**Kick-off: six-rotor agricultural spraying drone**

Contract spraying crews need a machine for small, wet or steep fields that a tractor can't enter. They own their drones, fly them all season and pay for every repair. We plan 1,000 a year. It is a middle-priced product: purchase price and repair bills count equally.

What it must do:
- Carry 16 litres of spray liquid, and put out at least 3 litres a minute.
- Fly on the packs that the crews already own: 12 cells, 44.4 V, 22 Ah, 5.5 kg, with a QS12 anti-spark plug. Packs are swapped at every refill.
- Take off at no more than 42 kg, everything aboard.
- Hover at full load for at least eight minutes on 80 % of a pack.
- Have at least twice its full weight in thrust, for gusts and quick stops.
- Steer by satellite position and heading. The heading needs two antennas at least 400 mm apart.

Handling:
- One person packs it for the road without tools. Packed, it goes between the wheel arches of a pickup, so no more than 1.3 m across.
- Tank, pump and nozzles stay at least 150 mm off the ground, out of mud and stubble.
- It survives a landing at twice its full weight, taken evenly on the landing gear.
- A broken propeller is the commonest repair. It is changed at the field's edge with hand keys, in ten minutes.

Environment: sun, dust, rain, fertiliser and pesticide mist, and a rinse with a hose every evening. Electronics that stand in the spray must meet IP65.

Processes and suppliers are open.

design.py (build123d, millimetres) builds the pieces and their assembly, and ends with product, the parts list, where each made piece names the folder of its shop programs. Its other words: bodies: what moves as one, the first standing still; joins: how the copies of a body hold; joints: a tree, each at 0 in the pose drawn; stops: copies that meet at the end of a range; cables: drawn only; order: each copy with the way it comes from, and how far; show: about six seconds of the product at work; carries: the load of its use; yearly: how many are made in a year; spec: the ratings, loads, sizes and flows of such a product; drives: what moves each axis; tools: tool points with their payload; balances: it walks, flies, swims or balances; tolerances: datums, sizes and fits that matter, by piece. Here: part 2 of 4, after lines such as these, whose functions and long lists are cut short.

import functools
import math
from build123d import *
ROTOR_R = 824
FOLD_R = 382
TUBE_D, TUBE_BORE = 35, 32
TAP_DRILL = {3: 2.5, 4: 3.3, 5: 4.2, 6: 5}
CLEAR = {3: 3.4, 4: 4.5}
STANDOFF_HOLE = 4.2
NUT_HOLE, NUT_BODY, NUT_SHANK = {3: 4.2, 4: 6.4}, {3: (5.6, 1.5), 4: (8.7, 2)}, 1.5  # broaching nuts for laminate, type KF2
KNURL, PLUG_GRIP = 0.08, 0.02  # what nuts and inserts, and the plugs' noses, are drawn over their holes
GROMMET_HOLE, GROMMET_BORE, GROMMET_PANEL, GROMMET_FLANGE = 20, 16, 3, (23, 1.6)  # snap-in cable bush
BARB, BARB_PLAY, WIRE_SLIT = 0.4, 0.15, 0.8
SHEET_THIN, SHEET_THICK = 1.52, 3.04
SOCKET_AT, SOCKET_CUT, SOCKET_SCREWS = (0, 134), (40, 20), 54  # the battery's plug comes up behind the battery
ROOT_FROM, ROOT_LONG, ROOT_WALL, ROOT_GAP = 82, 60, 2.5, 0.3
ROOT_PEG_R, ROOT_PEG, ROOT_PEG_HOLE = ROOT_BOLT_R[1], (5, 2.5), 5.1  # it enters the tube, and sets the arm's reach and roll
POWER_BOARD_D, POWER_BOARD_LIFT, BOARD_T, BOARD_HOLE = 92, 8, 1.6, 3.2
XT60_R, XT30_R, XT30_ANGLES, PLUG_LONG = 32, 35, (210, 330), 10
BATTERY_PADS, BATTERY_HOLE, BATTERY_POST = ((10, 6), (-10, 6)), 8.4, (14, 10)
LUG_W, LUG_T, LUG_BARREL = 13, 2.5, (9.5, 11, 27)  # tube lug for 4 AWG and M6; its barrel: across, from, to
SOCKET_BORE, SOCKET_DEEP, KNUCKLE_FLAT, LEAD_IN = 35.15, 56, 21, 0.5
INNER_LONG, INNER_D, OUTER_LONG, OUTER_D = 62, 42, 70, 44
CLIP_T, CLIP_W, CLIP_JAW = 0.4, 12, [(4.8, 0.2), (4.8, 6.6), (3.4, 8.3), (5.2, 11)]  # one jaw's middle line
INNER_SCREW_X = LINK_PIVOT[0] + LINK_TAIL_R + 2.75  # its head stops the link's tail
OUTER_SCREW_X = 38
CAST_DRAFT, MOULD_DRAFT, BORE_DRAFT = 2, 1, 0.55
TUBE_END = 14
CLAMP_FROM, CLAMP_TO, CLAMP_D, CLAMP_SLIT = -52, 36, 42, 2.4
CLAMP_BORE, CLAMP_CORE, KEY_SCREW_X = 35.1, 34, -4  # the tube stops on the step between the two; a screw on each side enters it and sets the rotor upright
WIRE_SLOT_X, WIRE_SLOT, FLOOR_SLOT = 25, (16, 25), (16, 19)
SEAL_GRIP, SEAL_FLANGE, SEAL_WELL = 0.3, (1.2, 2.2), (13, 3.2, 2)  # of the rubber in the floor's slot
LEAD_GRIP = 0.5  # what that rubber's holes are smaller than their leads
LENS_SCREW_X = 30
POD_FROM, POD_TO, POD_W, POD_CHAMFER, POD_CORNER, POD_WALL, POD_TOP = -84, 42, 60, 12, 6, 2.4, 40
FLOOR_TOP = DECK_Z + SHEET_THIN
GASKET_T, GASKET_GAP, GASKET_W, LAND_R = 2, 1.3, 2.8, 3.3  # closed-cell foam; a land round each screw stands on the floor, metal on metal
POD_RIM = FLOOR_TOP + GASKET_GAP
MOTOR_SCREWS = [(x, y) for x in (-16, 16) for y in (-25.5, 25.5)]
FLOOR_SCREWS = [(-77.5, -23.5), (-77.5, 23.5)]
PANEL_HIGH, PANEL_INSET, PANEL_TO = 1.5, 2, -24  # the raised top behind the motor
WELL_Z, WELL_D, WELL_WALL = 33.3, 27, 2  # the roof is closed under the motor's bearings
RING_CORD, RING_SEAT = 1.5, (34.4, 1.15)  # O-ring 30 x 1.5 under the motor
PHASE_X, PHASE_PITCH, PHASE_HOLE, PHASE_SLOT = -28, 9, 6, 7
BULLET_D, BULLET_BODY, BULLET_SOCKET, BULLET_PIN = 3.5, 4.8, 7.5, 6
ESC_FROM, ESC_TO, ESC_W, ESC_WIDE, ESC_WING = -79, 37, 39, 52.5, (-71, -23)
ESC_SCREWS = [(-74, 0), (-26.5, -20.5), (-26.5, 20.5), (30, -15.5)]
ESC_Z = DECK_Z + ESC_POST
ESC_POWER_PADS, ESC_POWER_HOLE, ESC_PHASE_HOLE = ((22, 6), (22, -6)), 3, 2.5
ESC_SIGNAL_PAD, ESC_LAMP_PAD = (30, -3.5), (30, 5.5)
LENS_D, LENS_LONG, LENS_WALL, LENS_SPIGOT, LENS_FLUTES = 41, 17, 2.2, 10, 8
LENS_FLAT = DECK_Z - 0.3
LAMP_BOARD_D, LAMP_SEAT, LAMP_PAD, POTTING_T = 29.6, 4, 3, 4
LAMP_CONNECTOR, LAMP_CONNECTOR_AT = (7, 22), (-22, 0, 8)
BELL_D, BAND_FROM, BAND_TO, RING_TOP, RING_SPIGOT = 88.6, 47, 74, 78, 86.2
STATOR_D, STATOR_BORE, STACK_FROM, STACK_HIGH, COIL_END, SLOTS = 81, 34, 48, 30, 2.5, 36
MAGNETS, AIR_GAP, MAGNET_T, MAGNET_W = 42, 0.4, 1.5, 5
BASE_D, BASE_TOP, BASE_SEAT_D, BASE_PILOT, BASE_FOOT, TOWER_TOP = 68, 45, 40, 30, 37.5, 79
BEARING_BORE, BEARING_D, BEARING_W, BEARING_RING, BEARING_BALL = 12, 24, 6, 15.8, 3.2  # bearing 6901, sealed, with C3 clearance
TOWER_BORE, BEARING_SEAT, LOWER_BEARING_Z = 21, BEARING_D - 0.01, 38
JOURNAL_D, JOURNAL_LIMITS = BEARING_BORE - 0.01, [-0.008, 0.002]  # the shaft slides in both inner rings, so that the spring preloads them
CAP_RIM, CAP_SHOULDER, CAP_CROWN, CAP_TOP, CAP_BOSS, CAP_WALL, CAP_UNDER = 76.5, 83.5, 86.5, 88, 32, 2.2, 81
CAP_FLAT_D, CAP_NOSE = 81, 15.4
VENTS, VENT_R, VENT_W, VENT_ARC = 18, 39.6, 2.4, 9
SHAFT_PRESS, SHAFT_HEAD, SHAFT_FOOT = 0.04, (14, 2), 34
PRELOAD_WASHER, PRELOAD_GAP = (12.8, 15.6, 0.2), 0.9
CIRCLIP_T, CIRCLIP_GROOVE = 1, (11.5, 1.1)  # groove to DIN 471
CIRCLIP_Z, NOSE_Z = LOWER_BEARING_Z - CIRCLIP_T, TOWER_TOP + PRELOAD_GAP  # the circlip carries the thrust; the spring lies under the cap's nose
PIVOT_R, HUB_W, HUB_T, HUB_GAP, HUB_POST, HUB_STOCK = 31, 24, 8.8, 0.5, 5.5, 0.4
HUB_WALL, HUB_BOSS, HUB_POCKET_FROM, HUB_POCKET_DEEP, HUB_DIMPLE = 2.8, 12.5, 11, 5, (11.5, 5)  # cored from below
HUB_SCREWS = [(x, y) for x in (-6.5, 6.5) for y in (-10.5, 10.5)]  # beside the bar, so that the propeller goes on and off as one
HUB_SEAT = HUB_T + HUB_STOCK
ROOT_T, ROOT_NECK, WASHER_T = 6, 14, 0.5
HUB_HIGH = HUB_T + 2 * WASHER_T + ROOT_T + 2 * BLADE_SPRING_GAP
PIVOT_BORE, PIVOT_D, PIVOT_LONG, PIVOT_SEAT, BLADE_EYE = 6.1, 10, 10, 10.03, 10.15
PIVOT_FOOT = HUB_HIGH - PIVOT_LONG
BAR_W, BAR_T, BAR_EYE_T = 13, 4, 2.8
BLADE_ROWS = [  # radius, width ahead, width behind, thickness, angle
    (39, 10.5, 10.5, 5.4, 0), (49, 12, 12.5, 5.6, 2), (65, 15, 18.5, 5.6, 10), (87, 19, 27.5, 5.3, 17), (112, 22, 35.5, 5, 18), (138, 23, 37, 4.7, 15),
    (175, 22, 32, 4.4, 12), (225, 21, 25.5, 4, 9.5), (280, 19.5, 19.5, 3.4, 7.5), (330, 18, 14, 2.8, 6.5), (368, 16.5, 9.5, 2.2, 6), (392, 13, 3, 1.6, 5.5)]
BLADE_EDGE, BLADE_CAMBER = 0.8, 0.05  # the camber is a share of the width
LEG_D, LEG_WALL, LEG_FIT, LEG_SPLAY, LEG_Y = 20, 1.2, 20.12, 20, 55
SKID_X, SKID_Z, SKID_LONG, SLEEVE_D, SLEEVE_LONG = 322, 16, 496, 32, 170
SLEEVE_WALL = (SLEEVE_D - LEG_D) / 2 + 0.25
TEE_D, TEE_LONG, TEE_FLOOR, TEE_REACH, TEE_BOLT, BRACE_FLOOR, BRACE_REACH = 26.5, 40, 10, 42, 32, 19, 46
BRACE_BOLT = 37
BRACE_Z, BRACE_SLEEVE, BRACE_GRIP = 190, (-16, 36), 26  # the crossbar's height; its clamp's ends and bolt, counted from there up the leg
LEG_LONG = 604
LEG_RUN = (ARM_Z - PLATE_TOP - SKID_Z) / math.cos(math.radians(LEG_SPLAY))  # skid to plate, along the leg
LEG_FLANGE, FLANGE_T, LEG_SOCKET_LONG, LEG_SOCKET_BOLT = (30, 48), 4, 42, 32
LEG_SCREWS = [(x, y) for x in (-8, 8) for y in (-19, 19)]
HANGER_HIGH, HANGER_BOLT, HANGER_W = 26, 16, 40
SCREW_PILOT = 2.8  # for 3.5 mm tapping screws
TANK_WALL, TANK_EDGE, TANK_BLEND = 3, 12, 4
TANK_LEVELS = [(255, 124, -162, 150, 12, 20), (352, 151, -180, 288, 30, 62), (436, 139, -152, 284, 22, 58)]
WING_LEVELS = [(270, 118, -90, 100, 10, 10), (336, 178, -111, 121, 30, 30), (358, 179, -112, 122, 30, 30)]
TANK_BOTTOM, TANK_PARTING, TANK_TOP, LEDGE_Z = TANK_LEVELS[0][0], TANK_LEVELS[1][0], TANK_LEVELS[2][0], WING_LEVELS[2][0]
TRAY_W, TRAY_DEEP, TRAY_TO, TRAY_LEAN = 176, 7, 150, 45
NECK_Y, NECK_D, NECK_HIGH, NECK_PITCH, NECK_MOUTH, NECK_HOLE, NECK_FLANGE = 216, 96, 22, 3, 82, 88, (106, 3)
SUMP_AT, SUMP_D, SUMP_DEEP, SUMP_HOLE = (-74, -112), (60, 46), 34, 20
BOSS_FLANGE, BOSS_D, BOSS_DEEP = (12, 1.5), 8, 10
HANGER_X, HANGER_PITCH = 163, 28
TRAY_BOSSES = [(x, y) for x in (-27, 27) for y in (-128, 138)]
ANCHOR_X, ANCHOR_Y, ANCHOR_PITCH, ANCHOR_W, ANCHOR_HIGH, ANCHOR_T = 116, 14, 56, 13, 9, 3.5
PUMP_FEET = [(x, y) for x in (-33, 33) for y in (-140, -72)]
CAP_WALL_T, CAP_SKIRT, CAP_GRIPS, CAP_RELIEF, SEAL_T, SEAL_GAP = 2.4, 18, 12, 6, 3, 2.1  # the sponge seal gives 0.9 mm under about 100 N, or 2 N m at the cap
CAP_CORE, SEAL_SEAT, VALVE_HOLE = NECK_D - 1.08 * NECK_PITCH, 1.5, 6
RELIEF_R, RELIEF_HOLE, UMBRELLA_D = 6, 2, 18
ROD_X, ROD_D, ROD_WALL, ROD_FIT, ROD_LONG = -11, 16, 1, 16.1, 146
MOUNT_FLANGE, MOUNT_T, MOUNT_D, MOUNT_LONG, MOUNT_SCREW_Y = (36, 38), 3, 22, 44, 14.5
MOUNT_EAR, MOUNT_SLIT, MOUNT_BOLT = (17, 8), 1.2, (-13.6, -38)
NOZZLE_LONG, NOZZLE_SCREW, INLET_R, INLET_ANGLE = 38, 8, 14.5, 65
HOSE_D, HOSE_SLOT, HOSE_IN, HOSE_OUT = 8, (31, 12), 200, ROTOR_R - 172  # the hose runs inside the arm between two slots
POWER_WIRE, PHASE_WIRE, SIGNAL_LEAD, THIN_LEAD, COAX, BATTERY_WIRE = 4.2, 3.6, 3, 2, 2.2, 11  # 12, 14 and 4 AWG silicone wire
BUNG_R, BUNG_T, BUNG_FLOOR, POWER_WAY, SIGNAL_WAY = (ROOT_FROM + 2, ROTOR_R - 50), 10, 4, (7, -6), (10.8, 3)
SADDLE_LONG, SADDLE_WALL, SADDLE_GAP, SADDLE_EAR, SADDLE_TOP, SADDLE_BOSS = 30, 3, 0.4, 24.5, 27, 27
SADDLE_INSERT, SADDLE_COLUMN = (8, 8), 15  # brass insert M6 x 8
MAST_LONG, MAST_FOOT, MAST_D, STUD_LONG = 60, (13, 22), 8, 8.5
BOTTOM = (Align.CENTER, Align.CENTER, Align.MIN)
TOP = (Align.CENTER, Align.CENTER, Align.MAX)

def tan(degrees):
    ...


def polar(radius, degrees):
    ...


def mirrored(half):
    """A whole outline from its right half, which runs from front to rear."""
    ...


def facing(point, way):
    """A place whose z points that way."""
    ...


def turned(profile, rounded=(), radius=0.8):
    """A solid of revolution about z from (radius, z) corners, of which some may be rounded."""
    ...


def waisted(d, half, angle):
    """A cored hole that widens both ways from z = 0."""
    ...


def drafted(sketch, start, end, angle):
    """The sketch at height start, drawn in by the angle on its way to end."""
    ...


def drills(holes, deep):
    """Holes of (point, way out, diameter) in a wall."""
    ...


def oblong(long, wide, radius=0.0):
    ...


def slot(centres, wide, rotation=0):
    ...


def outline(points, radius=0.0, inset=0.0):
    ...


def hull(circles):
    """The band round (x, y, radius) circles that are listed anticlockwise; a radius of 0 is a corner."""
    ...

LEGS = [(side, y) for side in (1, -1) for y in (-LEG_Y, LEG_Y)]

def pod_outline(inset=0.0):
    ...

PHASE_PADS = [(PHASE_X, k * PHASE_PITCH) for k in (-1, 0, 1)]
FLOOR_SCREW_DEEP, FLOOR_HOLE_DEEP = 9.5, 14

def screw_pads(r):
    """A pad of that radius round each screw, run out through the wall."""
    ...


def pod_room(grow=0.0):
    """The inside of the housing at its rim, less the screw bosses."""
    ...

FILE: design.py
def behind_motor(sketch, inset):
    with BuildSketch() as panel:
        add(sketch)
        Circle(BASE_D / 2 + 0.6 + inset, mode=Mode.SUBTRACT)
        with Locations((PANEL_TO - 3 * inset, 0)):
            Rectangle(100, 100, align=(Align.MIN, Align.CENTER), mode=Mode.SUBTRACT)
    return panel.sketch


def make_pod_housing(machined=True):
    ceiling, pilot = POD_TOP - POD_WALL, BASE_PILOT / 2 + 0.15
    with BuildPart() as housing:
        add(drafted(pod_outline(), POD_RIM, POD_TOP, CAST_DRAFT))
        chamfer(housing.edges().group_by(Axis.Z)[-1], 1)
        add(drafted(behind_motor(pod_outline(PANEL_INSET), 0), POD_TOP, POD_TOP + PANEL_HIGH, 2 * CAST_DRAFT))
        add(drafted(pod_room(), POD_RIM, ceiling, CAST_DRAFT + 0.5), mode=Mode.SUBTRACT)
        add(drafted(behind_motor(pod_room(1.2), 1.8), ceiling, ceiling + PANEL_HIGH, 2 * CAST_DRAFT), mode=Mode.SUBTRACT)  # room for the capacitors
        with BuildSketch(Plane.XY.offset(FLOOR_TOP)):  # lands
            add(screw_pads(LAND_R))
            add(pod_outline(), mode=Mode.INTERSECT)
        extrude(amount=GASKET_GAP)
        add(turned([(0, WELL_Z - WELL_WALL), (WELL_D / 2 + WELL_WALL - 0.5, WELL_Z - WELL_WALL), (pilot + WELL_WALL + 1.5, ceiling), (0, ceiling)]))
        add(turned([(0, WELL_Z), (WELL_D / 2, WELL_Z), (pilot, BASE_FOOT - 0.3), (pilot, POD_TOP), (0, POD_TOP)]), mode=Mode.SUBTRACT)
        with Locations(MOTOR_SCREWS):
            add(turned([(0, FLOOR_TOP), (CLEAR[4] / 2, FLOOR_TOP), (CLEAR[4] / 2, POD_RIM), (CLEAR[4] / 2 + 0.35, POD_TOP), (0, POD_TOP)]), mode=Mode.SUBTRACT)
        with BuildSketch(Plane.XY.offset(POD_TOP)):
            with Locations((PHASE_X, 0)):
                SlotCenterToCenter(2 * PHASE_PITCH, PHASE_SLOT, rotation=90)
        extrude(amount=-POD_WALL, mode=Mode.SUBTRACT)
        with Locations((0, 0, POD_TOP)):
            Cylinder(RING_SEAT[0] / 2, RING_SEAT[1], align=TOP, mode=Mode.SUBTRACT)
        drill = TAP_DRILL[4] / 2
        tapped = [(4 / 2, 0), (4 / 2, FLOOR_SCREW_DEEP), (drill, FLOOR_SCREW_DEEP), (drill, FLOOR_HOLE_DEEP - 0.6 * drill), (0, FLOOR_HOLE_DEEP)]  # M4
        cored = [(drill - 0.05, 0), (drill - 0.3, FLOOR_HOLE_DEEP - 2), (0, FLOOR_HOLE_DEEP - 2)]
        with Locations([(x, y, FLOOR_TOP) for x, y in FLOOR_SCREWS]):
            add(turned([(0, 0), *(tapped if machined else cored)]), mode=Mode.SUBTRACT)
    return housing.part


def make_pod_floor():
    with BuildPart() as floor:
        with BuildSketch():
            add(pod_outline())
            with Locations((WIRE_SLOT_X, 0)):
                RectangleRounded(*FLOOR_SLOT, 3.5, mode=Mode.SUBTRACT)
            for points, d in ((MOTOR_SCREWS + FLOOR_SCREWS, CLEAR[4]), (ESC_SCREWS, STANDOFF_HOLE)):
                with Locations(points):
                    Circle(d / 2, mode=Mode.SUBTRACT)
        extrude(amount=SHEET_THIN)
    return floor.part


def make_pod_gasket():
    with BuildPart() as gasket:
        with BuildSketch():
            add(pod_outline())
            add(pod_room(POD_WALL - GASKET_W), mode=Mode.SUBTRACT)
            add(screw_pads(LAND_R + 0.2), mode=Mode.SUBTRACT)  # it runs inside the lands, so the screws lie outside the seal
        extrude(amount=GASKET_T)
    return gasket.part


ESC_OUTLINE = [(x, -y) for x, y in [(ESC_FROM, 17), (ESC_WING[0], 17), (ESC_WING[0], ESC_WIDE / 2), (ESC_WING[1], ESC_WIDE / 2), (ESC_WING[1], ESC_W / 2), (ESC_TO - 3, ESC_W / 2), (ESC_TO, ESC_W / 2 - 3)]]
ESC_OUTLINE += [(x, -y) for x, y in reversed(ESC_OUTLINE)]


def make_speed_controller():
    with BuildPart() as board:
        with BuildSketch():
            add(outline(ESC_OUTLINE, 1.2))
            for points, d in ((ESC_SCREWS, BOARD_HOLE), (ESC_POWER_PADS, ESC_POWER_HOLE), (PHASE_PADS, ESC_PHASE_HOLE)):
                with Locations(*points):
                    Circle(d / 2, mode=Mode.SUBTRACT)
        extrude(amount=BOARD_T)
    return board.part


def make_phase_grommet():
    """It fills the housing's slot and lines the three holes of the motor's base"""
    with BuildPart() as grommet:
        add(drafted(slot(2 * PHASE_PITCH, PHASE_SLOT + 0.3, 90), 0, -POD_WALL, MOULD_DRAFT))
        with GridLocations(0, PHASE_PITCH, 1, 3):
            Cone(PHASE_HOLE / 2 + 0.15, PHASE_HOLE / 2 + 0.05, BASE_TOP - POD_TOP, align=BOTTOM)
            Cylinder(PHASE_WIRE / 2, 4 * POD_WALL + 1, mode=Mode.SUBTRACT)
    return grommet.part


def make_floor_grommet():
    """It seals the floor's slot round the leads; its flange lies between floor and board"""
    (long, wide), (rim, high) = FLOOR_SLOT, SEAL_FLANGE
    with BuildPart() as grommet:
        with Locations((WIRE_SLOT_X, 0)):
            for grown, end in ((rim, high), (SEAL_GRIP, -SHEET_THIN)):
                add(drafted(oblong(long + 2 * grown, wide + 2 * grown, 3.5 + grown), 0, end, MOULD_DRAFT))
        span, across, deep = SEAL_WELL
        with Locations((ESC_SIGNAL_PAD[0], 0)):  # a boss grips the thin leads' jackets; in the well over it their cores fan out to the pads
            add(drafted(slot(span - 1, across + 2.6, 90), -SHEET_THIN, -deep - 3, MOULD_DRAFT))
            add(drafted(slot(span, across, 90), high, -deep, MOULD_DRAFT), mode=Mode.SUBTRACT)
        for points, d in ((ESC_POWER_PADS, POWER_WIRE), ([ESC_SIGNAL_PAD], SIGNAL_LEAD), ([ESC_LAMP_PAD], THIN_LEAD)):
            with Locations(*points):
                Cylinder((d - LEAD_GRIP) / 2, 2 * (deep + 3), mode=Mode.SUBTRACT)
    return grommet.part


def make_harness_bung():
    """It shuts an arm's tube and grips the wires, which are laid in through slits that close in the tube"""
    with BuildPart() as bung:
        Cone(TUBE_BORE / 2 + 0.4, TUBE_BORE / 2 + 0.3, BUNG_T, align=BOTTOM)
        Cone(TUBE_BORE / 2 - 2.2, TUBE_BORE / 2 - 2.5, BUNG_T - BUNG_FLOOR, align=BOTTOM, mode=Mode.SUBTRACT)
        for (y, z), d in ((POWER_WAY, POWER_WIRE), ((-POWER_WAY[0], POWER_WAY[1]), POWER_WIRE), (SIGNAL_WAY, SIGNAL_LEAD)):
            with Locations(Pos(-z, y) * Rot(0, 0, math.degrees(math.atan2(y, -z)))):
                Cylinder(d / 2, BUNG_T, align=BOTTOM, mode=Mode.SUBTRACT)
                Box(TUBE_BORE, WIRE_SLIT, BUNG_T, align=(Align.MIN, Align.CENTER, Align.MIN), mode=Mode.SUBTRACT)
    return bung.part


def make_lamp_lens(drilled=True):
    """z runs outward from the clamp's end; the notch at -x lets the wires rise."""
    r, spigot, inside = LENS_D / 2, CLAMP_CORE / 2 - 0.15, LAMP_BOARD_D / 2 + 0.35
    with BuildPart() as lens:
        add(turned([(0, LENS_LONG), (r - 8, LENS_LONG), (r - 1, LENS_LONG - 5), (r, 0), (spigot, 0), (spigot - 0.2, -LENS_SPIGOT), (inside + 0.1, -LENS_SPIGOT), (inside - 0.15, LAMP_SEAT),
                    (inside - 1.4, LAMP_SEAT), (inside - 1.6, LENS_LONG - 5), (r - 9.5, LENS_LONG - LENS_WALL), (0, LENS_LONG - LENS_WALL)]))
        with Locations((0, 0, 3)):
            with PolarLocations(r, LENS_FLUTES, start_angle=180 / LENS_FLUTES):
                Cone(3.2, 3.6, LENS_LONG, align=BOTTOM, mode=Mode.SUBTRACT)
        with BuildSketch(Plane.YZ):
            Polygon((-13, -LENS_SPIGOT), (13, -LENS_SPIGOT), (12.5, -2), (-12.5, -2), align=None)
        extrude(amount=-r, mode=Mode.SUBTRACT)
        split(bisect_by=Plane((-LENS_FLAT, 0, 0), z_dir=(1, 0, -tan(MOULD_DRAFT))))  # passes under the pod's floor
        if drilled:
            with Locations(Pos(0, 0, LENS_SCREW_X - CLAMP_TO) * Rot(90, 0, 0)):
                Cylinder(3.2 / 2, LENS_D, mode=Mode.SUBTRACT)
    return lens.part


def make_lamp_board():
    with BuildPart() as board:
        Cylinder(LAMP_BOARD_D / 2, BOARD_T, align=BOTTOM)
    return board.part


# ---- Motor and propeller

UPPER_BEARING_Z = TOWER_TOP - BEARING_W
BASE_OUTSIDE = [(BASE_PILOT / 2 - LEAD_IN, BASE_FOOT), (BASE_PILOT / 2, BASE_FOOT + LEAD_IN), (BASE_PILOT / 2, POD_TOP), (BASE_D / 2, POD_TOP), (BASE_D / 2, BASE_TOP), (BASE_SEAT_D / 2, BASE_TOP), (BASE_SEAT_D / 2, STACK_FROM),
                (STATOR_BORE / 2 - 0.03, STACK_FROM), (STATOR_BORE / 2 - 0.03, TOWER_TOP - LEAD_IN), (STATOR_BORE / 2 - LEAD_IN, TOWER_TOP)]
BASE_INSIDE = [(BEARING_SEAT / 2 + LEAD_IN, TOWER_TOP), (BEARING_SEAT / 2, TOWER_TOP - LEAD_IN), (BEARING_SEAT / 2, UPPER_BEARING_Z), (TOWER_BORE / 2, UPPER_BEARING_Z), (TOWER_BORE / 2, LOWER_BEARING_Z + BEARING_W),
               (BEARING_SEAT / 2, LOWER_BEARING_Z + BEARING_W), (BEARING_SEAT / 2, BASE_FOOT + LEAD_IN), (BEARING_SEAT / 2 + LEAD_IN, BASE_FOOT)]


def make_motor_base():
    with BuildPart() as base:
        add(turned(BASE_OUTSIDE + BASE_INSIDE))
        for points, d in ((MOTOR_SCREWS, 4), (PHASE_PADS, PHASE_HOLE)):  # M4, and the ways of the phase wires
            with Locations([(x, y, POD_TOP) for x, y in points]):
                Cylinder(d / 2, BASE_TOP - POD_TOP, align=BOTTOM, mode=Mode.SUBTRACT)
    return base.part


CAP_OUTSIDE = [(BELL_D / 2, BAND_TO), (BELL_D / 2 - 0.15, CAP_RIM + 2.5), (CAP_FLAT_D / 2 + 1.5, CAP_SHOULDER - 0.5), (CAP_FLAT_D / 2 - 1, CAP_SHOULDER + 0.3), (CAP_BOSS / 2 + 1.5, CAP_CROWN), (CAP_BOSS / 2, CAP_TOP), (BEARING_BORE / 2 + LEAD_IN, CAP_TOP)]
CAP_INSIDE = [(BEARING_BORE / 2, CAP_TOP - LEAD_IN), (BEARING_BORE / 2, NOSE_Z), (CAP_NOSE / 2, NOSE_Z), (CAP_NOSE / 2 + 0.5, CAP_UNDER), (CAP_BOSS / 2 - 1, CAP_UNDER), (CAP_BOSS / 2, CAP_CROWN - CAP_WALL),
              (CAP_FLAT_D / 2 + 0.7, CAP_UNDER + 0.2), (CAP_FLAT_D / 2 + 1.2, RING_TOP), (RING_SPIGOT / 2, RING_TOP), (RING_SPIGOT / 2, BAND_TO)]
CAP_ROUNDED = [CAP_INSIDE[3], CAP_INSIDE[5]]


def vent_slot():
    with BuildSketch() as flat:
        SlotArc(Edge.make_three_point_arc(*(polar(VENT_R, k * VENT_ARC / 2) for k in (-1, 0, 1))), VENT_W)
    return flat.sketch


def cap_vents():
    with BuildPart() as vents:
        with BuildSketch(Plane.XY.offset(CAP_TOP)):
            with PolarLocations(0, VENTS):
                add(vent_slot())
        extrude(amount=BAND_TO - CAP_TOP)
    return vents.part


def make_bell_cap():
    with BuildPart() as cap:
        add(turned(CAP_OUTSIDE + CAP_INSIDE, CAP_ROUNDED))
        add(cap_vents(), mode=Mode.SUBTRACT)
        with Locations([(x, y, CAP_TOP) for x, y in HUB_SCREWS]):
            Cylinder(3 / 2, CAP_TOP - BAND_TO, align=TOP, mode=Mode.SUBTRACT)  # M3
    return cap.part


def shaft_profile(stock=0.0):
    r, seat, (head, high), (groove, wide) = JOURNAL_D / 2 + stock, (BEARING_BORE + SHAFT_PRESS) / 2 + stock, SHAFT_HEAD, CIRCLIP_GROOVE
    return [(0, SHAFT_FOOT), (r - LEAD_IN, SHAFT_FOOT), (r, SHAFT_FOOT + LEAD_IN), (r, CIRCLIP_Z), (groove / 2, CIRCLIP_Z), (groove / 2, CIRCLIP_Z + wide), (r, CIRCLIP_Z + wide), (r, NOSE_Z + 0.5), (seat, NOSE_Z + 0.5),
            (seat, CAP_TOP), (head / 2 - 0.03, CAP_TOP), (head / 2 - 0.03, CAP_TOP + high - LEAD_IN), (head / 2 - LEAD_IN, CAP_TOP + high), (0, CAP_TOP + high)]


def make_motor_shaft():
    return turned(shaft_profile())


def make_propeller_hub(machined=True):
    stock, stop, pilot = 0 if machined else HUB_STOCK, PIVOT_R - HUB_W / 2 - HUB_GAP, SHAFT_HEAD[0] / 2
    with BuildPart() as hub:
        with BuildSketch(mode=Mode.PRIVATE) as plan:
            SlotCenterToCenter(2 * PIVOT_R, HUB_W + 1)
            Circle(CAP_BOSS / 2 + 0.5)
        add(drafted(plan.sketch, -HUB_STOCK, HUB_SEAT, CAST_DRAFT))
        with GridLocations(2 * stop - HUB_POST, 0, 2, 1):  # the posts carry the bar and stop the blades
            add(drafted(oblong(HUB_POST, HUB_W, 1.5), HUB_SEAT, HUB_HIGH + stock, 1.2))
        with BuildSketch(mode=Mode.PRIVATE) as pockets:
            SlotCenterToCenter(2 * PIVOT_R, HUB_W + 1 - 2 * HUB_WALL)
            Rectangle(2 * HUB_POCKET_FROM, HUB_W, mode=Mode.SUBTRACT)
            Rectangle(4 * PIVOT_R, HUB_WALL, mode=Mode.SUBTRACT)
            with GridLocations(2 * PIVOT_R, 0, 2, 1):
                Circle(HUB_BOSS / 2, mode=Mode.SUBTRACT)
            fillet(pockets.vertices().filter_by(lambda corner: abs(abs(corner.X) - PIVOT_R) > 1), 1)
            with GridLocations(0, 2 * HUB_DIMPLE[0], 1, 2):
                Circle(HUB_DIMPLE[1] / 2)
        add(drafted(pockets.sketch, -HUB_STOCK, HUB_POCKET_DEEP, 2 * CAST_DRAFT), mode=Mode.SUBTRACT)
        with Locations([(side * PIVOT_R, 0, HUB_SEAT) for side in (1, -1)]):
            Cone(TAP_DRILL[6] / 2 - 0.2, TAP_DRILL[6] / 2 - 0.5, HUB_SEAT + HUB_STOCK, align=TOP, mode=Mode.SUBTRACT)
        with Locations([(x, y, HUB_SEAT) for x, y in HUB_SCREWS]):
            Cone(CLEAR[3] / 2 + 0.3, CLEAR[3] / 2, HUB_SEAT + HUB_STOCK, align=TOP, mode=Mode.SUBTRACT)
        with Locations((0, 0, HUB_SEAT)):
            Cone(pilot - 0.4, pilot - 0.8, HUB_SEAT + HUB_STOCK, align=TOP, mode=Mode.SUBTRACT)
        if machined:
            split(bisect_by=Plane.XY)
            Cylinder(pilot, HUB_SEAT, align=BOTTOM, mode=Mode.SUBTRACT)
            with GridLocations(2 * PIVOT_R, 0, 2, 1):
                with Locations((0, 0, PIVOT_FOOT)):
                    Cylinder(PIVOT_SEAT / 2, PIVOT_LONG, align=BOTTOM, mode=Mode.SUBTRACT)
                Cylinder(6 / 2, HUB_T, align=BOTTOM, mode=Mode.SUBTRACT)  # M6
            with Locations((0, 0, HUB_T)):
                with PolarLocations(PIVOT_R - HUB_W / 2, 2):  # the blades' seats
                    Box(2 * HUB_W, 2 * HUB_W, HUB_STOCK, align=(Align.MIN, Align.CENTER, Align.MIN), mode=Mode.SUBTRACT)
    return hub.part


def make_hub_bar():
    """Two round eyes, tied by a raised rib."""
    with BuildPart() as bar:
        add(drafted(slot(2 * PIVOT_R, BAR_W), 0, BAR_T, CAST_DRAFT))
        with GridLocations(2 * PIVOT_R, 0, 2, 1):
            Cone(HUB_W / 2, HUB_W / 2 - 0.3, BAR_EYE_T, align=BOTTOM)
            Cone(PIVOT_BORE / 2, PIVOT_BORE / 2 + 0.15, BAR_T, align=BOTTOM, mode=Mode.SUBTRACT)
    return bar.part


def blade_section(radius, ahead, behind, thick, angle):
    """A cambered aerofoil; towards the root it fills out to an oval."""
    oval = min(max((87 - radius) / 38, 0), 1)
    top, under = [], []
    for k in range(9):
        t = (1 - math.cos(math.pi * k / 8)) / 2
        foil = 5 * (0.2969 * math.sqrt(t) - 0.126 * t - 0.3516 * t**2 + 0.2843 * t**3 - 0.1036 * t**4)
        half = (thick - BLADE_EDGE * 0.4) * ((1 - oval) * foil + oval * math.sqrt(t * (1 - t))) + t * BLADE_EDGE / 2
        y = ahead - t * (ahead + behind)
        z = y * tan(angle) + (1 - oval) * BLADE_CAMBER * (ahead + behind) * (4 * t * (1 - t) - 0.8)
        top.append((radius - PIVOT_R, y, z + half))
        under.append((radius - PIVOT_R, y, z - half))
    points = [*reversed(top), *under[1:]]
    return Wire([Edge.make_spline([Vector(p) for p in points], parameters=list(range(len(points)))), Edge.make_line(points[-1], points[0])])


@functools.cache
def make_anticlockwise_blade():
    with BuildPart() as blade:
        add(Solid.make_loft([blade_section(*row) for row in BLADE_ROWS]))
        with BuildSketch(mode=Mode.PRIVATE) as root:
            Circle(HUB_W / 2)
            Rectangle(ROOT_NECK, HUB_W, align=(Align.MIN, Align.CENTER))
        for side in (1, -1):
            add(drafted(root.sketch, 0, side * ROOT_T / 2, MOULD_DRAFT))
        Cylinder(BLADE_EYE / 2, ROOT_T, mode=Mode.SUBTRACT)
    return blade.part


def make_clockwise_blade():
    with BuildPart() as blade:
        add(mirror(make_anticlockwise_blade(), Plane.XZ, mode=Mode.PRIVATE))
    return blade.part


# ---- Landing gear; z runs up the leg

LEVEL = Rot(0, LEG_SPLAY, 0)  # a level plane, seen from a leg
HANGER_Z = LEDGE_Z + BOSS_FLANGE[1]
HANGER_RUN = (HANGER_Z - SKID_Z) / math.cos(math.radians(LEG_SPLAY))
HANGER_REACH = SKID_X - HANGER_RUN * math.sin(math.radians(LEG_SPLAY)) - HANGER_X
HANGER_SCREWS = [(-HANGER_REACH, side * HANGER_PITCH / 2) for side in (-1, 1)]
HANGER_WAIST = HANGER_HIGH / 2 - 2
LEG_BOLTS = (TEE_BOLT, HANGER_RUN + HANGER_BOLT, LEG_RUN - LEG_SOCKET_BOLT)
BRACE_RUN = (BRACE_Z - SKID_Z) / math.cos(math.radians(LEG_SPLAY))
BRACE_X = SKID_X - BRACE_RUN * math.sin(math.radians(LEG_SPLAY))
CROSSBAR_LONG = 2 * (BRACE_X - BRACE_FLOOR)


def drilled_tube(d, wall, start, end, holes):
    """A tube along z; holes are (z, diameter, way, both), through both walls, or through the one that way points to."""
    with BuildPart() as tube:
        with BuildSketch(Plane.XY.offset(start)):
            Circle(d / 2)
            Circle(d / 2 - wall, mode=Mode.SUBTRACT)
        extrude(amount=end - start)
        for z, hole, way, both in holes:
            with Locations(facing((0, 0, z), way)):
                Cylinder(hole / 2, 2 * d, align=(Align.CENTER,) * 3 if both else BOTTOM, mode=Mode.SUBTRACT)
    return tube.part


LEG_TUBE = (LEG_D, LEG_WALL, TEE_FLOOR, TEE_FLOOR + LEG_LONG, [(z, CLEAR[4], (0, 1, 0), True) for z in (*LEG_BOLTS, BRACE_RUN + BRACE_GRIP)])  # all four alike; the front ones leave the crossbar clamp's hole empty
SKID_TUBE = (LEG_D, LEG_WALL, -SKID_LONG / 2, SKID_LONG / 2, [(z, SCREW_PILOT, (1, 0, 0), False) for z in (-LEG_Y, LEG_Y)])
CROSSBAR_TUBE = (LEG_D, LEG_WALL, -CROSSBAR_LONG / 2, CROSSBAR_LONG / 2, [(side * (BRACE_X - BRACE_BOLT), CLEAR[4], (0, 1, 0), True) for side in (-1, 1)])
ROD_TUBE = (ROD_D, ROD_WALL, 0, ROD_LONG, [(NOZZLE_SCREW, 3.7, (0, -1, 0), False)])


def make_leg():
    return drilled_tube(*LEG_TUBE)


def make_skid():
    return drilled_tube(*SKID_TUBE)


def make_crossbar():
    return drilled_tube(*CROSSBAR_TUBE)


def make_drop_rod():
    return drilled_tube(*ROD_TUBE)


def make_skid_sleeve():
    return drilled_tube(SLEEVE_D, SLEEVE_WALL, 0, SLEEVE_LONG, [])


def leg_bore(floor, mouth):
    """A drafted socket for a tube, from its floor to its mouth."""
    way, r = math.copysign(1, mouth - floor), LEG_FIT / 2 + abs(mouth - floor) * tan(BORE_DRAFT)
    return turned([(0, floor), (LEG_FIT / 2, floor), (r, mouth - way * LEAD_IN), (r + LEAD_IN, mouth), (0, mouth)])


BRACE = LEVEL * Rot(0, -90, 0)  # z runs along the crossbar


def make_skid_tee(drilled=True):
    r = TEE_D / 2
    with BuildPart() as tee:
        with Locations(Rot(90, 0, 0)):
            add(turned([(0, -TEE_LONG / 2), (r + 0.1, -TEE_LONG / 2), (r + 0.5, 0), (r + 0.1, TEE_LONG / 2), (0, TEE_LONG / 2)]))
        add(turned([(0, 0), (r, 0), (r, TEE_REACH), (0, TEE_REACH)]))
        add(leg_bore(TEE_FLOOR / 2, TEE_REACH), mode=Mode.SUBTRACT)  # the leg stands on the skid
        with Locations(Rot(90, 0, 0)):
            add(waisted(LEG_FIT, TEE_LONG / 2, BORE_DRAFT), mode=Mode.SUBTRACT)
        if drilled:
            with Locations(Pos(0, 0, TEE_BOLT) * Rot(90, 0, 0)):
                Cylinder(CLEAR[4] / 2, 2 * TEE_D, mode=Mode.SUBTRACT)
            with Locations(LEVEL * Rot(0, 90, 0)):
                Cylinder(3.7 / 2, TEE_D, align=BOTTOM, mode=Mode.SUBTRACT)
    return tee.part


def brace_cradle():
    with BuildPart() as cradle:
        add(turned([(LEG_FIT / 2, 0), (TEE_D / 2, 0), (TEE_D / 2, BRACE_REACH), (LEG_FIT / 2, BRACE_REACH)]))
        split(bisect_by=Plane.XZ)
        with Locations(Rot(90, 0, 0)):
            add(drafted(oblong(2 * TEE_D, 2 * BRACE_REACH), 0, TEE_D, MOULD_DRAFT), mode=Mode.INTERSECT)
            add(drafted(oblong(LEG_FIT + 0.1, 2 * BRACE_FLOOR), 0, TEE_D, -MOULD_DRAFT), mode=Mode.SUBTRACT)
    return cradle.part


def make_brace_clamp(drilled=True):
    """A sleeve on the leg, with a cradle for the crossbar; their axes meet at the origin."""
    foot, top = BRACE_SLEEVE
    with BuildPart() as clamp:
        add(turned([(0, foot), (TEE_D / 2, foot), (TEE_D / 2, top), (0, top)]))
        add(BRACE * brace_cradle())
        with Locations((0, 0, (foot + top) / 2)):
            add(waisted(LEG_FIT, top - foot, BORE_DRAFT), mode=Mode.SUBTRACT)
        if drilled:
            with Locations([place * Rot(90, 0, 0) for place in (Pos(0, 0, BRACE_GRIP), BRACE * Pos(0, 0, BRACE_BOLT))]):
                Cylinder(CLEAR[4] / 2, 2 * TEE_D, mode=Mode.SUBTRACT)
    return clamp.part


def level_plate(length, width, shift, side):
    """A level plate over or under the origin, whose edges are drafted along the leg."""
    rise = FLANGE_T / math.cos(math.radians(LEG_SPLAY))
    with BuildPart() as plate:
        for z, inset in ((0, 0), (side * rise, 0.2)):
            with BuildSketch(Plane(Pos(0, 0, z) * LEVEL)):
                with Locations((shift, 0)):
                    RectangleRounded(length - 2 * inset, width - 2 * inset, 4 - inset)
        loft(ruled=True)
    return plate.part


def make_leg_socket(drilled=True):
    floor, r = TEE_FLOOR + LEG_LONG - LEG_RUN, TEE_D / 2
    with BuildPart() as socket:
        add(turned([(0, -LEG_SOCKET_LONG), (r - 0.3, -LEG_SOCKET_LONG), (r + 0.3, 8), (0, 8)]))
        split(bisect_by=Plane(LEVEL), keep=Keep.BOTTOM)
        add(level_plate(LEG_FLANGE[0] + 1, LEG_FLANGE[1], 0, -1))
        add(leg_bore(floor, -LEG_SOCKET_LONG), mode=Mode.SUBTRACT)
        with Locations((0, 0, floor + 3)):
            Cone(LEG_FIT / 2 - 0.5, LEG_FIT / 2 - 0.2, 12, align=BOTTOM, mode=Mode.SUBTRACT)  # cored from above
        if drilled:
            with Locations([LEVEL * Pos(x, y, 0) for x, y in LEG_SCREWS]):
                Cylinder(CLEAR[4] / 2, 2 * FLANGE_T + 1, mode=Mode.SUBTRACT)
            with Locations(Pos(0, 0, -LEG_SOCKET_BOLT) * Rot(90, 0, 0)):
                Cylinder(CLEAR[4] / 2, 2 * TEE_D, mode=Mode.SUBTRACT)
    return socket.part


def make_tank_hanger(drilled=True):
    r, tip = TEE_D / 2, HANGER_REACH + 6
    with BuildPart() as hanger:
        add(turned([(0, -8), (r + 0.2, -8), (r - 0.2, HANGER_HIGH), (0, HANGER_HIGH)]))
        with BuildPart():
            with BuildSketch(Plane.XZ):
                Polygon((-r + 2, 0), (-r + 2, HANGER_HIGH - 2), (-tip + 5, tip * tan(LEG_SPLAY) + 1), align=None)
            extrude(amount=2, both=True)
            add(drafted(oblong(4 * tip, 3.6), 0, HANGER_HIGH, MOULD_DRAFT), mode=Mode.INTERSECT)
        split(bisect_by=Plane(LEVEL))
        add(level_plate(tip, HANGER_W, -tip / 2, 1))
        with Locations((0, 0, HANGER_WAIST)):
            add(waisted(LEG_FIT, HANGER_HIGH, BORE_DRAFT), mode=Mode.SUBTRACT)
        if drilled:
            with Locations([LEVEL * Pos(x, y, 0) for x, y in HANGER_SCREWS]):
                Cylinder(CLEAR[4] / 2, 2 * FLANGE_T + 1, mode=Mode.SUBTRACT)
            with Locations(Pos(0, 0, HANGER_BOLT) * Rot(90, 0, 0)):
                Cylinder(CLEAR[4] / 2, 2 * TEE_D, mode=Mode.SUBTRACT)
    return hanger.part


# ---- Tank


def tank_loft(levels, radius, inset):
    with BuildPart() as body:
        for z, half, front, rear, nose, tail in levels:
            with BuildSketch(Plane.XY.offset(z)):
                Polygon(*mirrored([(half - nose, front), (half, front + 1.5 * nose), (half, rear - 1.5 * tail), (half - tail, rear)]), align=None)
        loft(ruled=True)
        if inset:
            offset(amount=-inset, kind=Kind.INTERSECTION)
        fillet(body.edges(), radius - inset)
    return body.part


def blended(body, lump, mode, radius):
    """Adds or cuts the lump, and rounds the edges where the two meet."""
    with BuildPart() as whole:
        add(body)
        add(lump, mode=mode)
        fillet(whole.edges(Select.NEW), radius)
    return whole.part

@functools.cache
def tank_body(inset):
    """The tank as a solid: a faceted body with side wings, a tray for the battery and a sump."""
    with BuildPart() as tray:
        grown = inset * math.tan(math.radians(90 - TRAY_LEAN) / 2)
        with Locations((0, TRAY_TO - 200)):
            add(drafted(oblong(TRAY_W + 2 * grown, 400 + 2 * grown, 20 + grown), TANK_TOP - TRAY_DEEP - inset, TANK_TOP + 5, -TRAY_LEAN))
        fillet(tray.edges().group_by(Axis.Z)[0], TANK_BLEND + inset)
    with BuildPart() as sump:
        with Locations((*SUMP_AT, TANK_BOTTOM - SUMP_DEEP + inset)):
            Cone(SUMP_D[1] / 2 - 0.85 * inset, SUMP_D[0] / 2 - inset, SUMP_DEEP + 10 - inset, align=BOTTOM)
        fillet(sump.edges().group_by(Axis.Z)[0], TANK_EDGE / 2 - inset)
    body = blended(tank_loft(TANK_LEVELS, TANK_EDGE, inset), tank_loft(WING_LEVELS, TANK_EDGE / 2, inset), Mode.ADD, TANK_BLEND + inset)
    body = blended(body, tray.part, Mode.SUBTRACT, TANK_EDGE / 2 - inset)
    return blended(body, sump.part, Mode.ADD, TANK_BLEND + inset)


TANK_BOSSES = [  # where each threaded boss sits, and the way out of the wall
    *(((side * HANGER_X, y + k * HANGER_PITCH / 2, LEDGE_Z), (0, 0, 1)) for side, y in LEGS for k in (-1, 1)),
    *(((side * ANCHOR_X, ANCHOR_Y + k * ANCHOR_PITCH / 2, TANK_TOP), (0, 0, 1)) for side in (1, -1) for k in (-1, 1)),
    *(((x, y, TANK_TOP - TRAY_DEEP), (0, 0, 1)) for x, y in TRAY_BOSSES),
    *(((x, y, TANK_BOTTOM), (0, 0, -1)) for x, y in PUMP_FEET)]
SUMP_SPOT = ((*SUMP_AT, TANK_BOTTOM - SUMP_DEEP), (0, 0, -1))
TANK_HOLES = [*((*spot, BOSS_D) for spot in TANK_BOSSES), (*SUMP_SPOT, SUMP_HOLE)]
NECK_TOP = TANK_TOP + NECK_HIGH


@functools.cache
def make_tank():
    with BuildPart() as tank:
        add(tank_body(0))
        add(tank_body(TANK_WALL), mode=Mode.SUBTRACT)
        add(drills([*TANK_HOLES, ((0, NECK_Y, TANK_TOP), (0, 0, 1), NECK_HOLE)], TANK_WALL + 0.5), mode=Mode.SUBTRACT)
    return tank.part


def make_filler_cap(threaded=True):
    r, core = NECK_D / 2, CAP_CORE / 2
    bore = [(core, 0), (core, -SEAL_SEAT), (r, -SEAL_SEAT), (r, -CAP_SKIRT)] if threaded else [(core - 0.25, 0), (core - 0.05, -CAP_SKIRT)]
    with BuildPart() as cap:
        add(turned([(0, 0), *bore, (r + CAP_WALL_T + 0.3, -CAP_SKIRT), (r + CAP_WALL_T, CAP_WALL_T - 1), (r + CAP_WALL_T - 1, CAP_WALL_T), (0, CAP_WALL_T)]))
        with Locations((0, 0, -CAP_SKIRT)):
            with PolarLocations(r + CAP_WALL_T, CAP_GRIPS):
                Cone(2.2, 1.8, CAP_SKIRT, align=BOTTOM)
        Cylinder(VALVE_HOLE / 2, CAP_WALL_T, align=BOTTOM, mode=Mode.SUBTRACT)
        with PolarLocations(RELIEF_R, 2):
            Cylinder(RELIEF_HOLE / 2, CAP_WALL_T, align=BOTTOM, mode=Mode.SUBTRACT)
    return cap.part


def make_cap_seal():
    with BuildPart() as seal:
        with BuildSketch():
            Circle(CAP_CORE / 2 + 0.2)
            Circle(NECK_MOUTH / 2, mode=Mode.SUBTRACT)
        extrude(amount=SEAL_T)
    return seal.part


def make_strap_anchor():
    """A bridge under which the battery strap runs; it lies along x, its width along y."""
    half, span = ANCHOR_PITCH / 2 + 6, ANCHOR_PITCH / 2 - 7
    with BuildPart() as anchor:
        with BuildSketch(Plane.XZ):
            right = [(half, 0), (half - 0.1, ANCHOR_T), (span + 1.5, ANCHOR_T), (span - 2.5, ANCHOR_HIGH)]
            inner = [(span - 4.5, ANCHOR_HIGH - ANCHOR_T), (span - 0.5, 0)]
            Polygon(*mirrored(right), *((-x, z) for x, z in reversed(inner)), *inner, align=None)
        extrude(amount=ANCHOR_W, both=True)
        add(drafted(slot(2 * half - 1 - ANCHOR_W, ANCHOR_W), 0, ANCHOR_HIGH, CAST_DRAFT), mode=Mode.INTERSECT)
        with GridLocations(ANCHOR_PITCH, 0, 2, 1):
            Cylinder(CLEAR[4] / 2, ANCHOR_T, align=BOTTOM, mode=Mode.SUBTRACT)
    return anchor.part


# ---- Spray gear and aerials


def make_rod_mount(drilled=True):
    """A slit sleeve: the rod turns in it to aim the nozzle, and a bolt pinches it."""
    r, (reach, wide) = MOUNT_D / 2, MOUNT_EAR
    with BuildPart() as mount:
        add(drafted(oblong(*MOUNT_FLANGE, 5), 0, -MOUNT_T, MOULD_DRAFT))
        add(turned([(0, -MOUNT_LONG), (r - 0.6, -MOUNT_LONG), (r, -MOUNT_T), (0, -MOUNT_T)]))
        with Locations((-reach / 2, 0)):
            add(drafted(oblong(reach + 1, wide + 1, 1.5), -MOUNT_T, -MOUNT_LONG, 0.7))
        top, foot = (ROD_FIT / 2, ROD_FIT / 2) if drilled else (ROD_FIT / 2 - 0.6, ROD_FIT / 2 - 0.15)
        add(turned([(0, 0), (top, 0), (foot, LEAD_IN + ROD_FIT / 2 - foot - MOUNT_LONG), (ROD_FIT / 2 + LEAD_IN, -MOUNT_LONG), (0, -MOUNT_LONG)]), mode=Mode.SUBTRACT)
        with Locations((-reach, 0)):
            add(drafted(oblong(2 * reach, MOUNT_SLIT), -MOUNT_T, -MOUNT_LONG, -BORE_DRAFT), mode=Mode.SUBTRACT)
        with GridLocations(0, 2 * MOUNT_SCREW_Y, 1, 2):
            Cylinder(CLEAR[3] / 2, MOUNT_T, align=TOP, mode=Mode.SUBTRACT)
        if drilled:
            with Locations(Pos(MOUNT_BOLT[0], 0, MOUNT_BOLT[1]) * Rot(90, 0, 0)):
                Cylinder(CLEAR[3] / 2, wide + 1, mode=Mode.SUBTRACT)
    return mount.part


SADDLE_EAR_TOP = SADDLE_GAP + 4


def make_aerial_saddle():
    """Half of a clamp on the arm, with a seat for an aerial."""
    r = TUBE_D / 2 + SADDLE_WALL
    with BuildPart() as saddle:
        with Locations(Rot(0, 90, 0)):
            Cylinder(r, SADDLE_LONG)
        add(drafted(oblong(SADDLE_LONG, 3 * r), SADDLE_GAP, r + 1, MOULD_DRAFT), mode=Mode.INTERSECT)
        add(drafted(slot(2 * SADDLE_EAR, 10, 90), SADDLE_GAP, SADDLE_EAR_TOP, MOULD_DRAFT))
        add(turned([(SADDLE_BOSS / 2 - 2.6, SADDLE_GAP), (SADDLE_BOSS / 2 + 0.4, SADDLE_GAP), (SADDLE_BOSS / 2, SADDLE_TOP), (SADDLE_BOSS / 2 - 2, SADDLE_TOP)]))
        add(turned([(0, SADDLE_GAP), (SADDLE_COLUMN / 2 + 0.5, SADDLE_GAP), (SADDLE_COLUMN / 2, SADDLE_TOP), (0, SADDLE_TOP)]))
        with Locations(Rot(0, 90, 0)):
            Cylinder(TUBE_D / 2, SADDLE_LONG, mode=Mode.SUBTRACT)
        with GridLocations(0, 2 * SADDLE_EAR, 1, 2):
            Cylinder(CLEAR[3] / 2, SADDLE_EAR_TOP, align=BOTTOM, mode=Mode.SUBTRACT)
        Cylinder(SADDLE_INSERT[0] / 2, SADDLE_TOP, align=BOTTOM, mode=Mode.SUBTRACT)
    return saddle.part


MAST_RELIEF = (4.6, 2)
MAST_PROFILE = [(0, -STUD_LONG), (2.3, -STUD_LONG), (3, 0.7 - STUD_LONG), (3, -MAST_RELIEF[1]), (MAST_RELIEF[0] / 2, -MAST_RELIEF[1]), (MAST_RELIEF[0] / 2, 0), (MAST_FOOT[0] / 2, 0), (MAST_FOOT[0] / 2, MAST_FOOT[1] / 2),
                (MAST_D / 2, 2 * MAST_FOOT[1]), (MAST_D / 2, MAST_LONG), (MAST_RELIEF[0] / 2, MAST_LONG), (MAST_RELIEF[0] / 2, MAST_LONG + MAST_RELIEF[1]), (3, MAST_LONG + MAST_RELIEF[1]), (3, MAST_LONG + STUD_LONG - 0.7),
                (2.3, MAST_LONG + STUD_LONG), (0, MAST_LONG + STUD_LONG)]


def make_mast():
    """M6 at both ends."""
    return turned(MAST_PROFILE)


# ---- Standard parts and bought units

SCREW_HEADS = {"ISO4762": {3: (5.5, 3, 2.5), 4: (7, 4, 3)}, "ISO7380": {3: (5.7, 1.65, 2), 4: (7.6, 2.2, 2.5), 6: (10.5, 3.3, 4)}, "ISO7045": {3: (5.6, 2.4, 2)}, "TAPPING": {3.5: (6.6, 2.9, 2.5)}}  # across, high, key
NUTS = {3: (5.5, 2.4, 4), 4: (7, 3.2, 5), 6: (10, 5.2, 7)}  # across flats, hexagon, over all


@functools.cache
def make_screw(standard, d, long):
    head, high, key = SCREW_HEADS[standard][d]
    tip = [(0.35, -long), (d / 2, 0.8 * d - long)] if standard == "TAPPING" else [(0.38 * d, -long), (d / 2, 0.12 * d - long)]
    top = [(head / 2, 0.9 * high), (0.45 * head, high)] if standard == "ISO4762" else [(head / 2, 0.25 * high), (0.4 * head, 0.65 * high), (0.25 * head, high)]
    with BuildPart() as screw:
        add(turned([(0, -long), *tip, (d / 2, 0), (head / 2, 0), *top, (0, high)]))
        with BuildSketch(Plane.XY.offset(high)):
            RegularPolygon(key / 2, 6, major_radius=False)
        extrude(amount=-0.55 * high, mode=Mode.SUBTRACT)
    return screw.part


@functools.cache
def make_lock_nut(d):
    flats, hexagon, high = NUTS[d]
    with BuildPart() as nut:
        with BuildSketch():
            RegularPolygon(flats / 2, 6, major_radius=False)
        extrude(amount=hexagon)
        with Locations((0, 0, hexagon)):
            Cone(0.47 * flats, 0.4 * flats, high - hexagon, align=BOTTOM)
        Cylinder(d / 2, high, align=BOTTOM, mode=Mode.SUBTRACT)
    return nut.part


@functools.cache
def make_ring(bore, outside, high, start=0.0):
    return turned([(bore / 2, start), (outside / 2, start), (outside / 2, start + high), (bore / 2, start + high)])


@functools.cache
def make_press_nut(d):
    (body, high), shank = NUT_BODY[d], NUT_HOLE[d] + KNURL
    return turned([(d / 2, -NUT_SHANK), (shank / 2, -NUT_SHANK), (shank / 2, 0), (body / 2, 0), (body / 2, high), (d / 2, high)])


def make_safety_clip():
    """It stands on z = 0; its jaws spread 0.7 each to pass the lever's bead, and hold it with about 20 N."""
    with BuildPart() as clip:
        with BuildSketch(Plane.XZ):
            with BuildLine():
                FilletPolyline(*mirrored(CLIP_JAW[::-1]), radius=1.2)
                offset(amount=CLIP_T / 2)
            make_face()
        extrude(amount=CLIP_W / 2, both=True)
        Cylinder(3.2 / 2, 4 * CLIP_T, mode=Mode.SUBTRACT)
    return clip.part


def make_wave_washer():
    """Three waves, at their working height."""
    bore, outside, thick = PRELOAD_WASHER
    wave = (PRELOAD_GAP - thick) / 2
    rims = [Edge.make_spline([(*polar(d / 2, angle), wave + wave * math.cos(math.radians(3 * angle))) for angle in range(0, 360, 10)], periodic=True) for d in (bore, outside)]
    with BuildPart() as washer:
        extrude(Face.make_surface_from_curves(*rims), amount=thick, dir=(0, 0, 1))
    return washer.part


def make_disc_spring(bore, outside, thick, high):
    return turned([(outside / 2, 0), (outside / 2, thick), (bore / 2, high), (bore / 2, high - thick)])


def make_o_ring(bore, cord):
    with BuildPart() as ring:
        Torus((bore + cord) / 2, cord / 2)
    return ring.part


def barbed_stem(hole, wall, long):
    """The profile of a stem that snaps into a wall under z = 0."""
    return [(hole / 2 - 0.3, -long), (hole / 2 + BARB, -wall - BARB_PLAY), (hole / 2, -wall - BARB_PLAY), (hole / 2, 0)]


def make_lead_grommet():
    bore, (flange, thick), long = GROMMET_BORE / 2, GROMMET_FLANGE, GROMMET_PANEL + 2.5
    return turned([(bore, -long), *barbed_stem(GROMMET_HOLE, GROMMET_PANEL, long), (flange / 2, 0), (flange / 2, thick), (bore, thick)], [(flange / 2, thick), (bore, thick)])


def make_bearing_ring(inner):
    # The balls and seals are drawn as one with the outer ring
    with BuildPart() as ring:
        add(make_ring(BEARING_BORE, BEARING_RING, BEARING_W) if inner else make_ring(BEARING_RING + 0.2, BEARING_D, BEARING_W))
        with Locations((0, 0, BEARING_W / 2)):
            Torus((BEARING_BORE + BEARING_D) / 4, BEARING_BALL / 2 + (0.03 if inner else 0), mode=Mode.SUBTRACT if inner else Mode.ADD)
    return ring.part


def make_standoff():
    flats = 5.5
    with BuildPart() as standoff:
        Cylinder(0.59 * flats, POWER_BOARD_LIFT, align=BOTTOM)
        chamfer(standoff.edges().filter_by(GeomType.CIRCLE), 0.08 * flats)
        with BuildSketch():
            RegularPolygon(flats / 2, 6, major_radius=False, rotation=30)
        extrude(amount=POWER_BOARD_LIFT, mode=Mode.INTERSECT)
        Cylinder(3 / 2, POWER_BOARD_LIFT, align=BOTTOM, mode=Mode.SUBTRACT)
    return standoff.part


def make_e_clip(groove, outside, thick):
    with BuildPart() as clip:
        with BuildSketch():
            Circle(outside / 2)
            Circle(groove / 2, mode=Mode.SUBTRACT)
            Rectangle(outside, 0.82 * groove, align=(Align.MIN, Align.CENTER), mode=Mode.SUBTRACT)
        extrude(amount=thick)
    return clip.part


def make_circlip():
    inner = CIRCLIP_GROOVE[0] / 2
    with BuildPart() as ring:
        with BuildSketch():
            with Locations((0, 0.36)):
                Circle(inner + 1.44)
            Rectangle(10.1, inner + 3.3, align=(Align.CENTER, Align.MAX))
            Circle(inner + 3.3, mode=Mode.INTERSECT)
            Circle(inner, mode=Mode.SUBTRACT)
            Rectangle(3.3, 20, align=(Align.CENTER, Align.MAX), mode=Mode.SUBTRACT)
            with Locations((-3.35, -6.5), (3.35, -6.5)):
                Circle(0.85, mode=Mode.SUBTRACT)
        extrude(amount=CIRCLIP_T)
    return ring.part


def hose_slot(at, grow=0.0):
    """Through the underside of a tube along z."""
    with BuildPart() as cutter:
        with BuildSketch(Plane.YZ):
            with Locations((0, at)):
                SlotOverall(HOSE_SLOT[0] + 2 * grow, HOSE_SLOT[1] + 2 * grow, rotation=90)
        extrude(amount=TUBE_D)
    return cutter.part


def arm_tube(start, end, screw, hose, key):
    """The holes at both ends are drilled in one jig."""
    with BuildPart() as tube:
        add(drilled_tube(TUBE_D, (TUBE_D - TUBE_BORE) / 2, start, end, [(FOLD_R + screw, 3.1, (1, 0, 0), True), key]))
        add(hose_slot(hose), mode=Mode.SUBTRACT)
    return tube.part


def make_inner_tube():
    return arm_tube(ROOT_FROM, FOLD_R - INNER_LONG + SOCKET_DEEP, INNER_SCREW_X, HOSE_IN, (ROOT_PEG_R, ROOT_PEG_HOLE, (1, 0, 0), True))


def make_outer_tube():
    return arm_tube(FOLD_R + OUTER_LONG - SOCKET_DEEP, ROTOR_R + TUBE_END, OUTER_SCREW_X, HOSE_OUT, (ROTOR_R + KEY_SCREW_X, 3.1, (0, 1, 0), True))


def make_stator():
    """Laminated teeth on a plain round yoke."""
    yoke, tooth_tip = 25, STATOR_D / 2 - 1.2
    with BuildPart() as stator:
        with BuildSketch(Plane.XY.offset(STACK_FROM)):
            Circle(yoke)
            Circle(STATOR_BORE / 2, mode=Mode.SUBTRACT)
            with PolarLocations(0, SLOTS):
                Polygon(*mirrored([(1.1, yoke - 1), (1.1, tooth_tip), (2.7, tooth_tip), (2.7, STATOR_D / 2 - 0.1)]), align=None)
        extrude(amount=STACK_HIGH)
    return stator.part


def make_winding():
    """The coils, drawn as one ring with the teeth passing through it."""
    with BuildPart() as winding:
        low, high = STACK_FROM - COIL_END, STACK_FROM + STACK_HIGH + COIL_END
        add(turned([(25.2, low + 1), (26.2, low), (38, low), (39, low + 1), (39, high - 1), (38, high), (26.2, high), (25.2, high - 1)]))
        with BuildSketch(Plane.XY.offset(STACK_FROM)):
            with PolarLocations(32, SLOTS):
                Rectangle(18, 2.2)
        extrude(amount=STACK_HIGH, mode=Mode.SUBTRACT)
    return winding.part


def make_magnet_ring():
    iron = STATOR_D / 2 + AIR_GAP + MAGNET_T
    with BuildPart() as ring:
        add(turned([(iron, BAND_FROM), (BELL_D / 2, BAND_FROM), (BELL_D / 2, BAND_TO - 0.1), (RING_SPIGOT / 2 - 0.03, BAND_TO - 0.1), (RING_SPIGOT / 2 - 0.03, RING_TOP), (iron, RING_TOP)]))
        with BuildSketch(Plane.XY.offset(STACK_FROM)):
            with PolarLocations(iron - MAGNET_T / 2 + 0.1, MAGNETS):
                Rectangle(MAGNET_T + 0.2, MAGNET_W)
        extrude(amount=STACK_HIGH - 0.5)
    return ring.part


def make_block(long, wide, high, radius=2.0):
    with BuildPart() as block:
        with BuildSketch():
            RectangleRounded(long, wide, radius)
        extrude(amount=high)
    return block.part


def make_module(size, ports, fan=False):
    """A cased module; ports are (x, y) of its plug sockets."""
    with BuildPart() as case:
        add(make_block(*size, 3))
        chamfer(case.edges().group_by(Axis.Z)[-1], 1)
        with Locations([(x, y, size[2] / 2) for x, y in ports]):
            Box(6, 6, 4.5, mode=Mode.SUBTRACT)
        if fan:
            with BuildSketch(Plane.XY.offset(size[2])):
                Circle(14)
                Circle(6, mode=Mode.SUBTRACT)
                with PolarLocations(10, 6):
                    Rectangle(12, 1.5, mode=Mode.SUBTRACT)
            extrude(amount=-6, mode=Mode.SUBTRACT)
    return case.part


def make_power_socket(size):
    """Lies on the board along x; two corners are cut, which keys the plug."""
    long, wide, high = size
    with BuildPart() as socket:
        with BuildSketch(Plane.YZ):
            Polygon((-wide / 2, 0), (wide / 2 - 2, 0), (wide / 2, 2), (wide / 2, high - 2), (wide / 2 - 2, high), (-wide / 2, high), align=None)
        extrude(amount=long)
        add(plug_nose(size, long), mode=Mode.SUBTRACT)
    return socket.part


def plug_nose(size, mouth, grip=0.0):
    long, wide, high = size[0], size[1] + grip, size[2]
    with BuildPart() as nose:
        with BuildSketch(Plane.YZ.offset(mouth)):
            Polygon((1 - wide / 2, 1), (wide / 2 - 2.4, 1), (wide / 2 - 1, 2.4), (wide / 2 - 1, high - 2.4), (wide / 2 - 2.4, high - 1), (1 - wide / 2, high - 1), align=None)
        extrude(amount=-0.45 * long)
    return nose.part


def make_power_plug(size):
    long, wide, high = size
    with BuildPart() as plug:
        with Locations((0, 0, 0.2)):
            Box(PLUG_LONG, wide, high - 0.2, align=(Align.MIN, Align.CENTER, Align.MIN))
        add(plug_nose(size, 0, PLUG_GRIP))
    return plug.part


def make_phase_socket():
    """It stands on the board, with its tail soldered in the pad's hole and a lead-in at its mouth."""
    r, body, tail, floor = BULLET_D / 2, BULLET_BODY / 2, ESC_PHASE_HOLE / 2 - 0.05, BULLET_SOCKET - BULLET_PIN - 0.5
    return turned([(0, -BOARD_T), (tail, -BOARD_T), (tail, 0), (body, 0), (body, BULLET_SOCKET), (r + LEAD_IN, BULLET_SOCKET), (r, BULLET_SOCKET - LEAD_IN), (r, floor), (0, floor)])


BULLET_Z = ESC_Z + BOARD_T + BULLET_SOCKET
BULLET_CUP = POD_TOP - BULLET_Z


def make_phase_plug():
    """Its solder cup sits in the motor's grommet, so the three plug in as the motor is set down."""
    r, body, cup, collar = BULLET_D / 2 + 0.01, BULLET_BODY / 2, PHASE_WIRE / 2 + 0.2, BULLET_CUP - POD_WALL
    return turned([(0, -BULLET_PIN), (r - 0.8, -BULLET_PIN), (r, 1.2 - BULLET_PIN), (r, 0.4), (body, 0.4), (body, collar), (cup, collar), (cup, BULLET_CUP), (0, BULLET_CUP)])


def make_lamp_connector():
    d, long = LAMP_CONNECTOR
    return turned([(0, 0), (d / 2 - 0.7, 0), (d / 2 - 0.7, long / 3), (d / 2, long / 3), (d / 2, long), (0, long)])


def make_lamp_potting():
    """It fills the lens behind the board, over the lead's solder joints."""
    r = LAMP_BOARD_D / 2 + 0.3
    return turned([(0, -POTTING_T), (r, -POTTING_T), (r - 0.07, 0), (0, 0)])


def make_battery_socket():
    """The flange lies under the shell on z = 0; the battery's plug comes from below."""
    with BuildPart() as socket:
        add(make_block(*SOCKET_CUT, 14, 3))
        with BuildSketch():
            SlotCenterToCenter(SOCKET_SCREWS, 10)
            RectangleRounded(SOCKET_CUT[0] + 4, SOCKET_CUT[1] + 4, 4)
            with GridLocations(SOCKET_SCREWS, 0, 2, 1):
                Circle(CLEAR[3] / 2, mode=Mode.SUBTRACT)
        extrude(amount=-3)
        with BuildSketch(Plane.XY.offset(-3)):
            RectangleRounded(*SOCKET_CUT, 5)
            with Locations([(x, 0) for x, y in BATTERY_PADS]):
                Circle(3.5, mode=Mode.SUBTRACT)
        extrude(amount=-12)
    return socket.part


def make_terminal_post():
    """Its spigot is soldered in the board, and the lug is screwed onto its top."""
    (d, high), spigot = BATTERY_POST, BATTERY_HOLE / 2 - 0.05
    return turned([(3, -BOARD_T), (spigot, -BOARD_T), (spigot, 0), (d / 2, 0), (d / 2, high), (3, high)])


def make_cable_lug():
    d, start, end = LUG_BARREL
    with BuildPart() as lug:
        with BuildSketch():
            add(hull([(0, 0, LUG_W / 2), (0, start, d / 2)]))
            Circle(6.4 / 2, mode=Mode.SUBTRACT)
        extrude(amount=LUG_T)
        with Locations(Pos(0, start, d / 2 + 0.1) * Rot(-90, 0, 0)):
            add(turned([(0, 0), (d / 2, 0), (d / 2, end - start), (d / 2 - 1.2, end - start), (d / 2 - 1.2, 5), (0, 5)]))
    return lug.part


def make_tank_boss():
    (flange, high), r = BOSS_FLANGE, BOSS_D / 2
    return turned([(0, -BOSS_DEEP), (r, -BOSS_DEEP), (r, 0), (flange / 2, 0), (flange / 2, high), (2, high), (2, 1 - BOSS_DEEP), (0, 1 - BOSS_DEEP)])
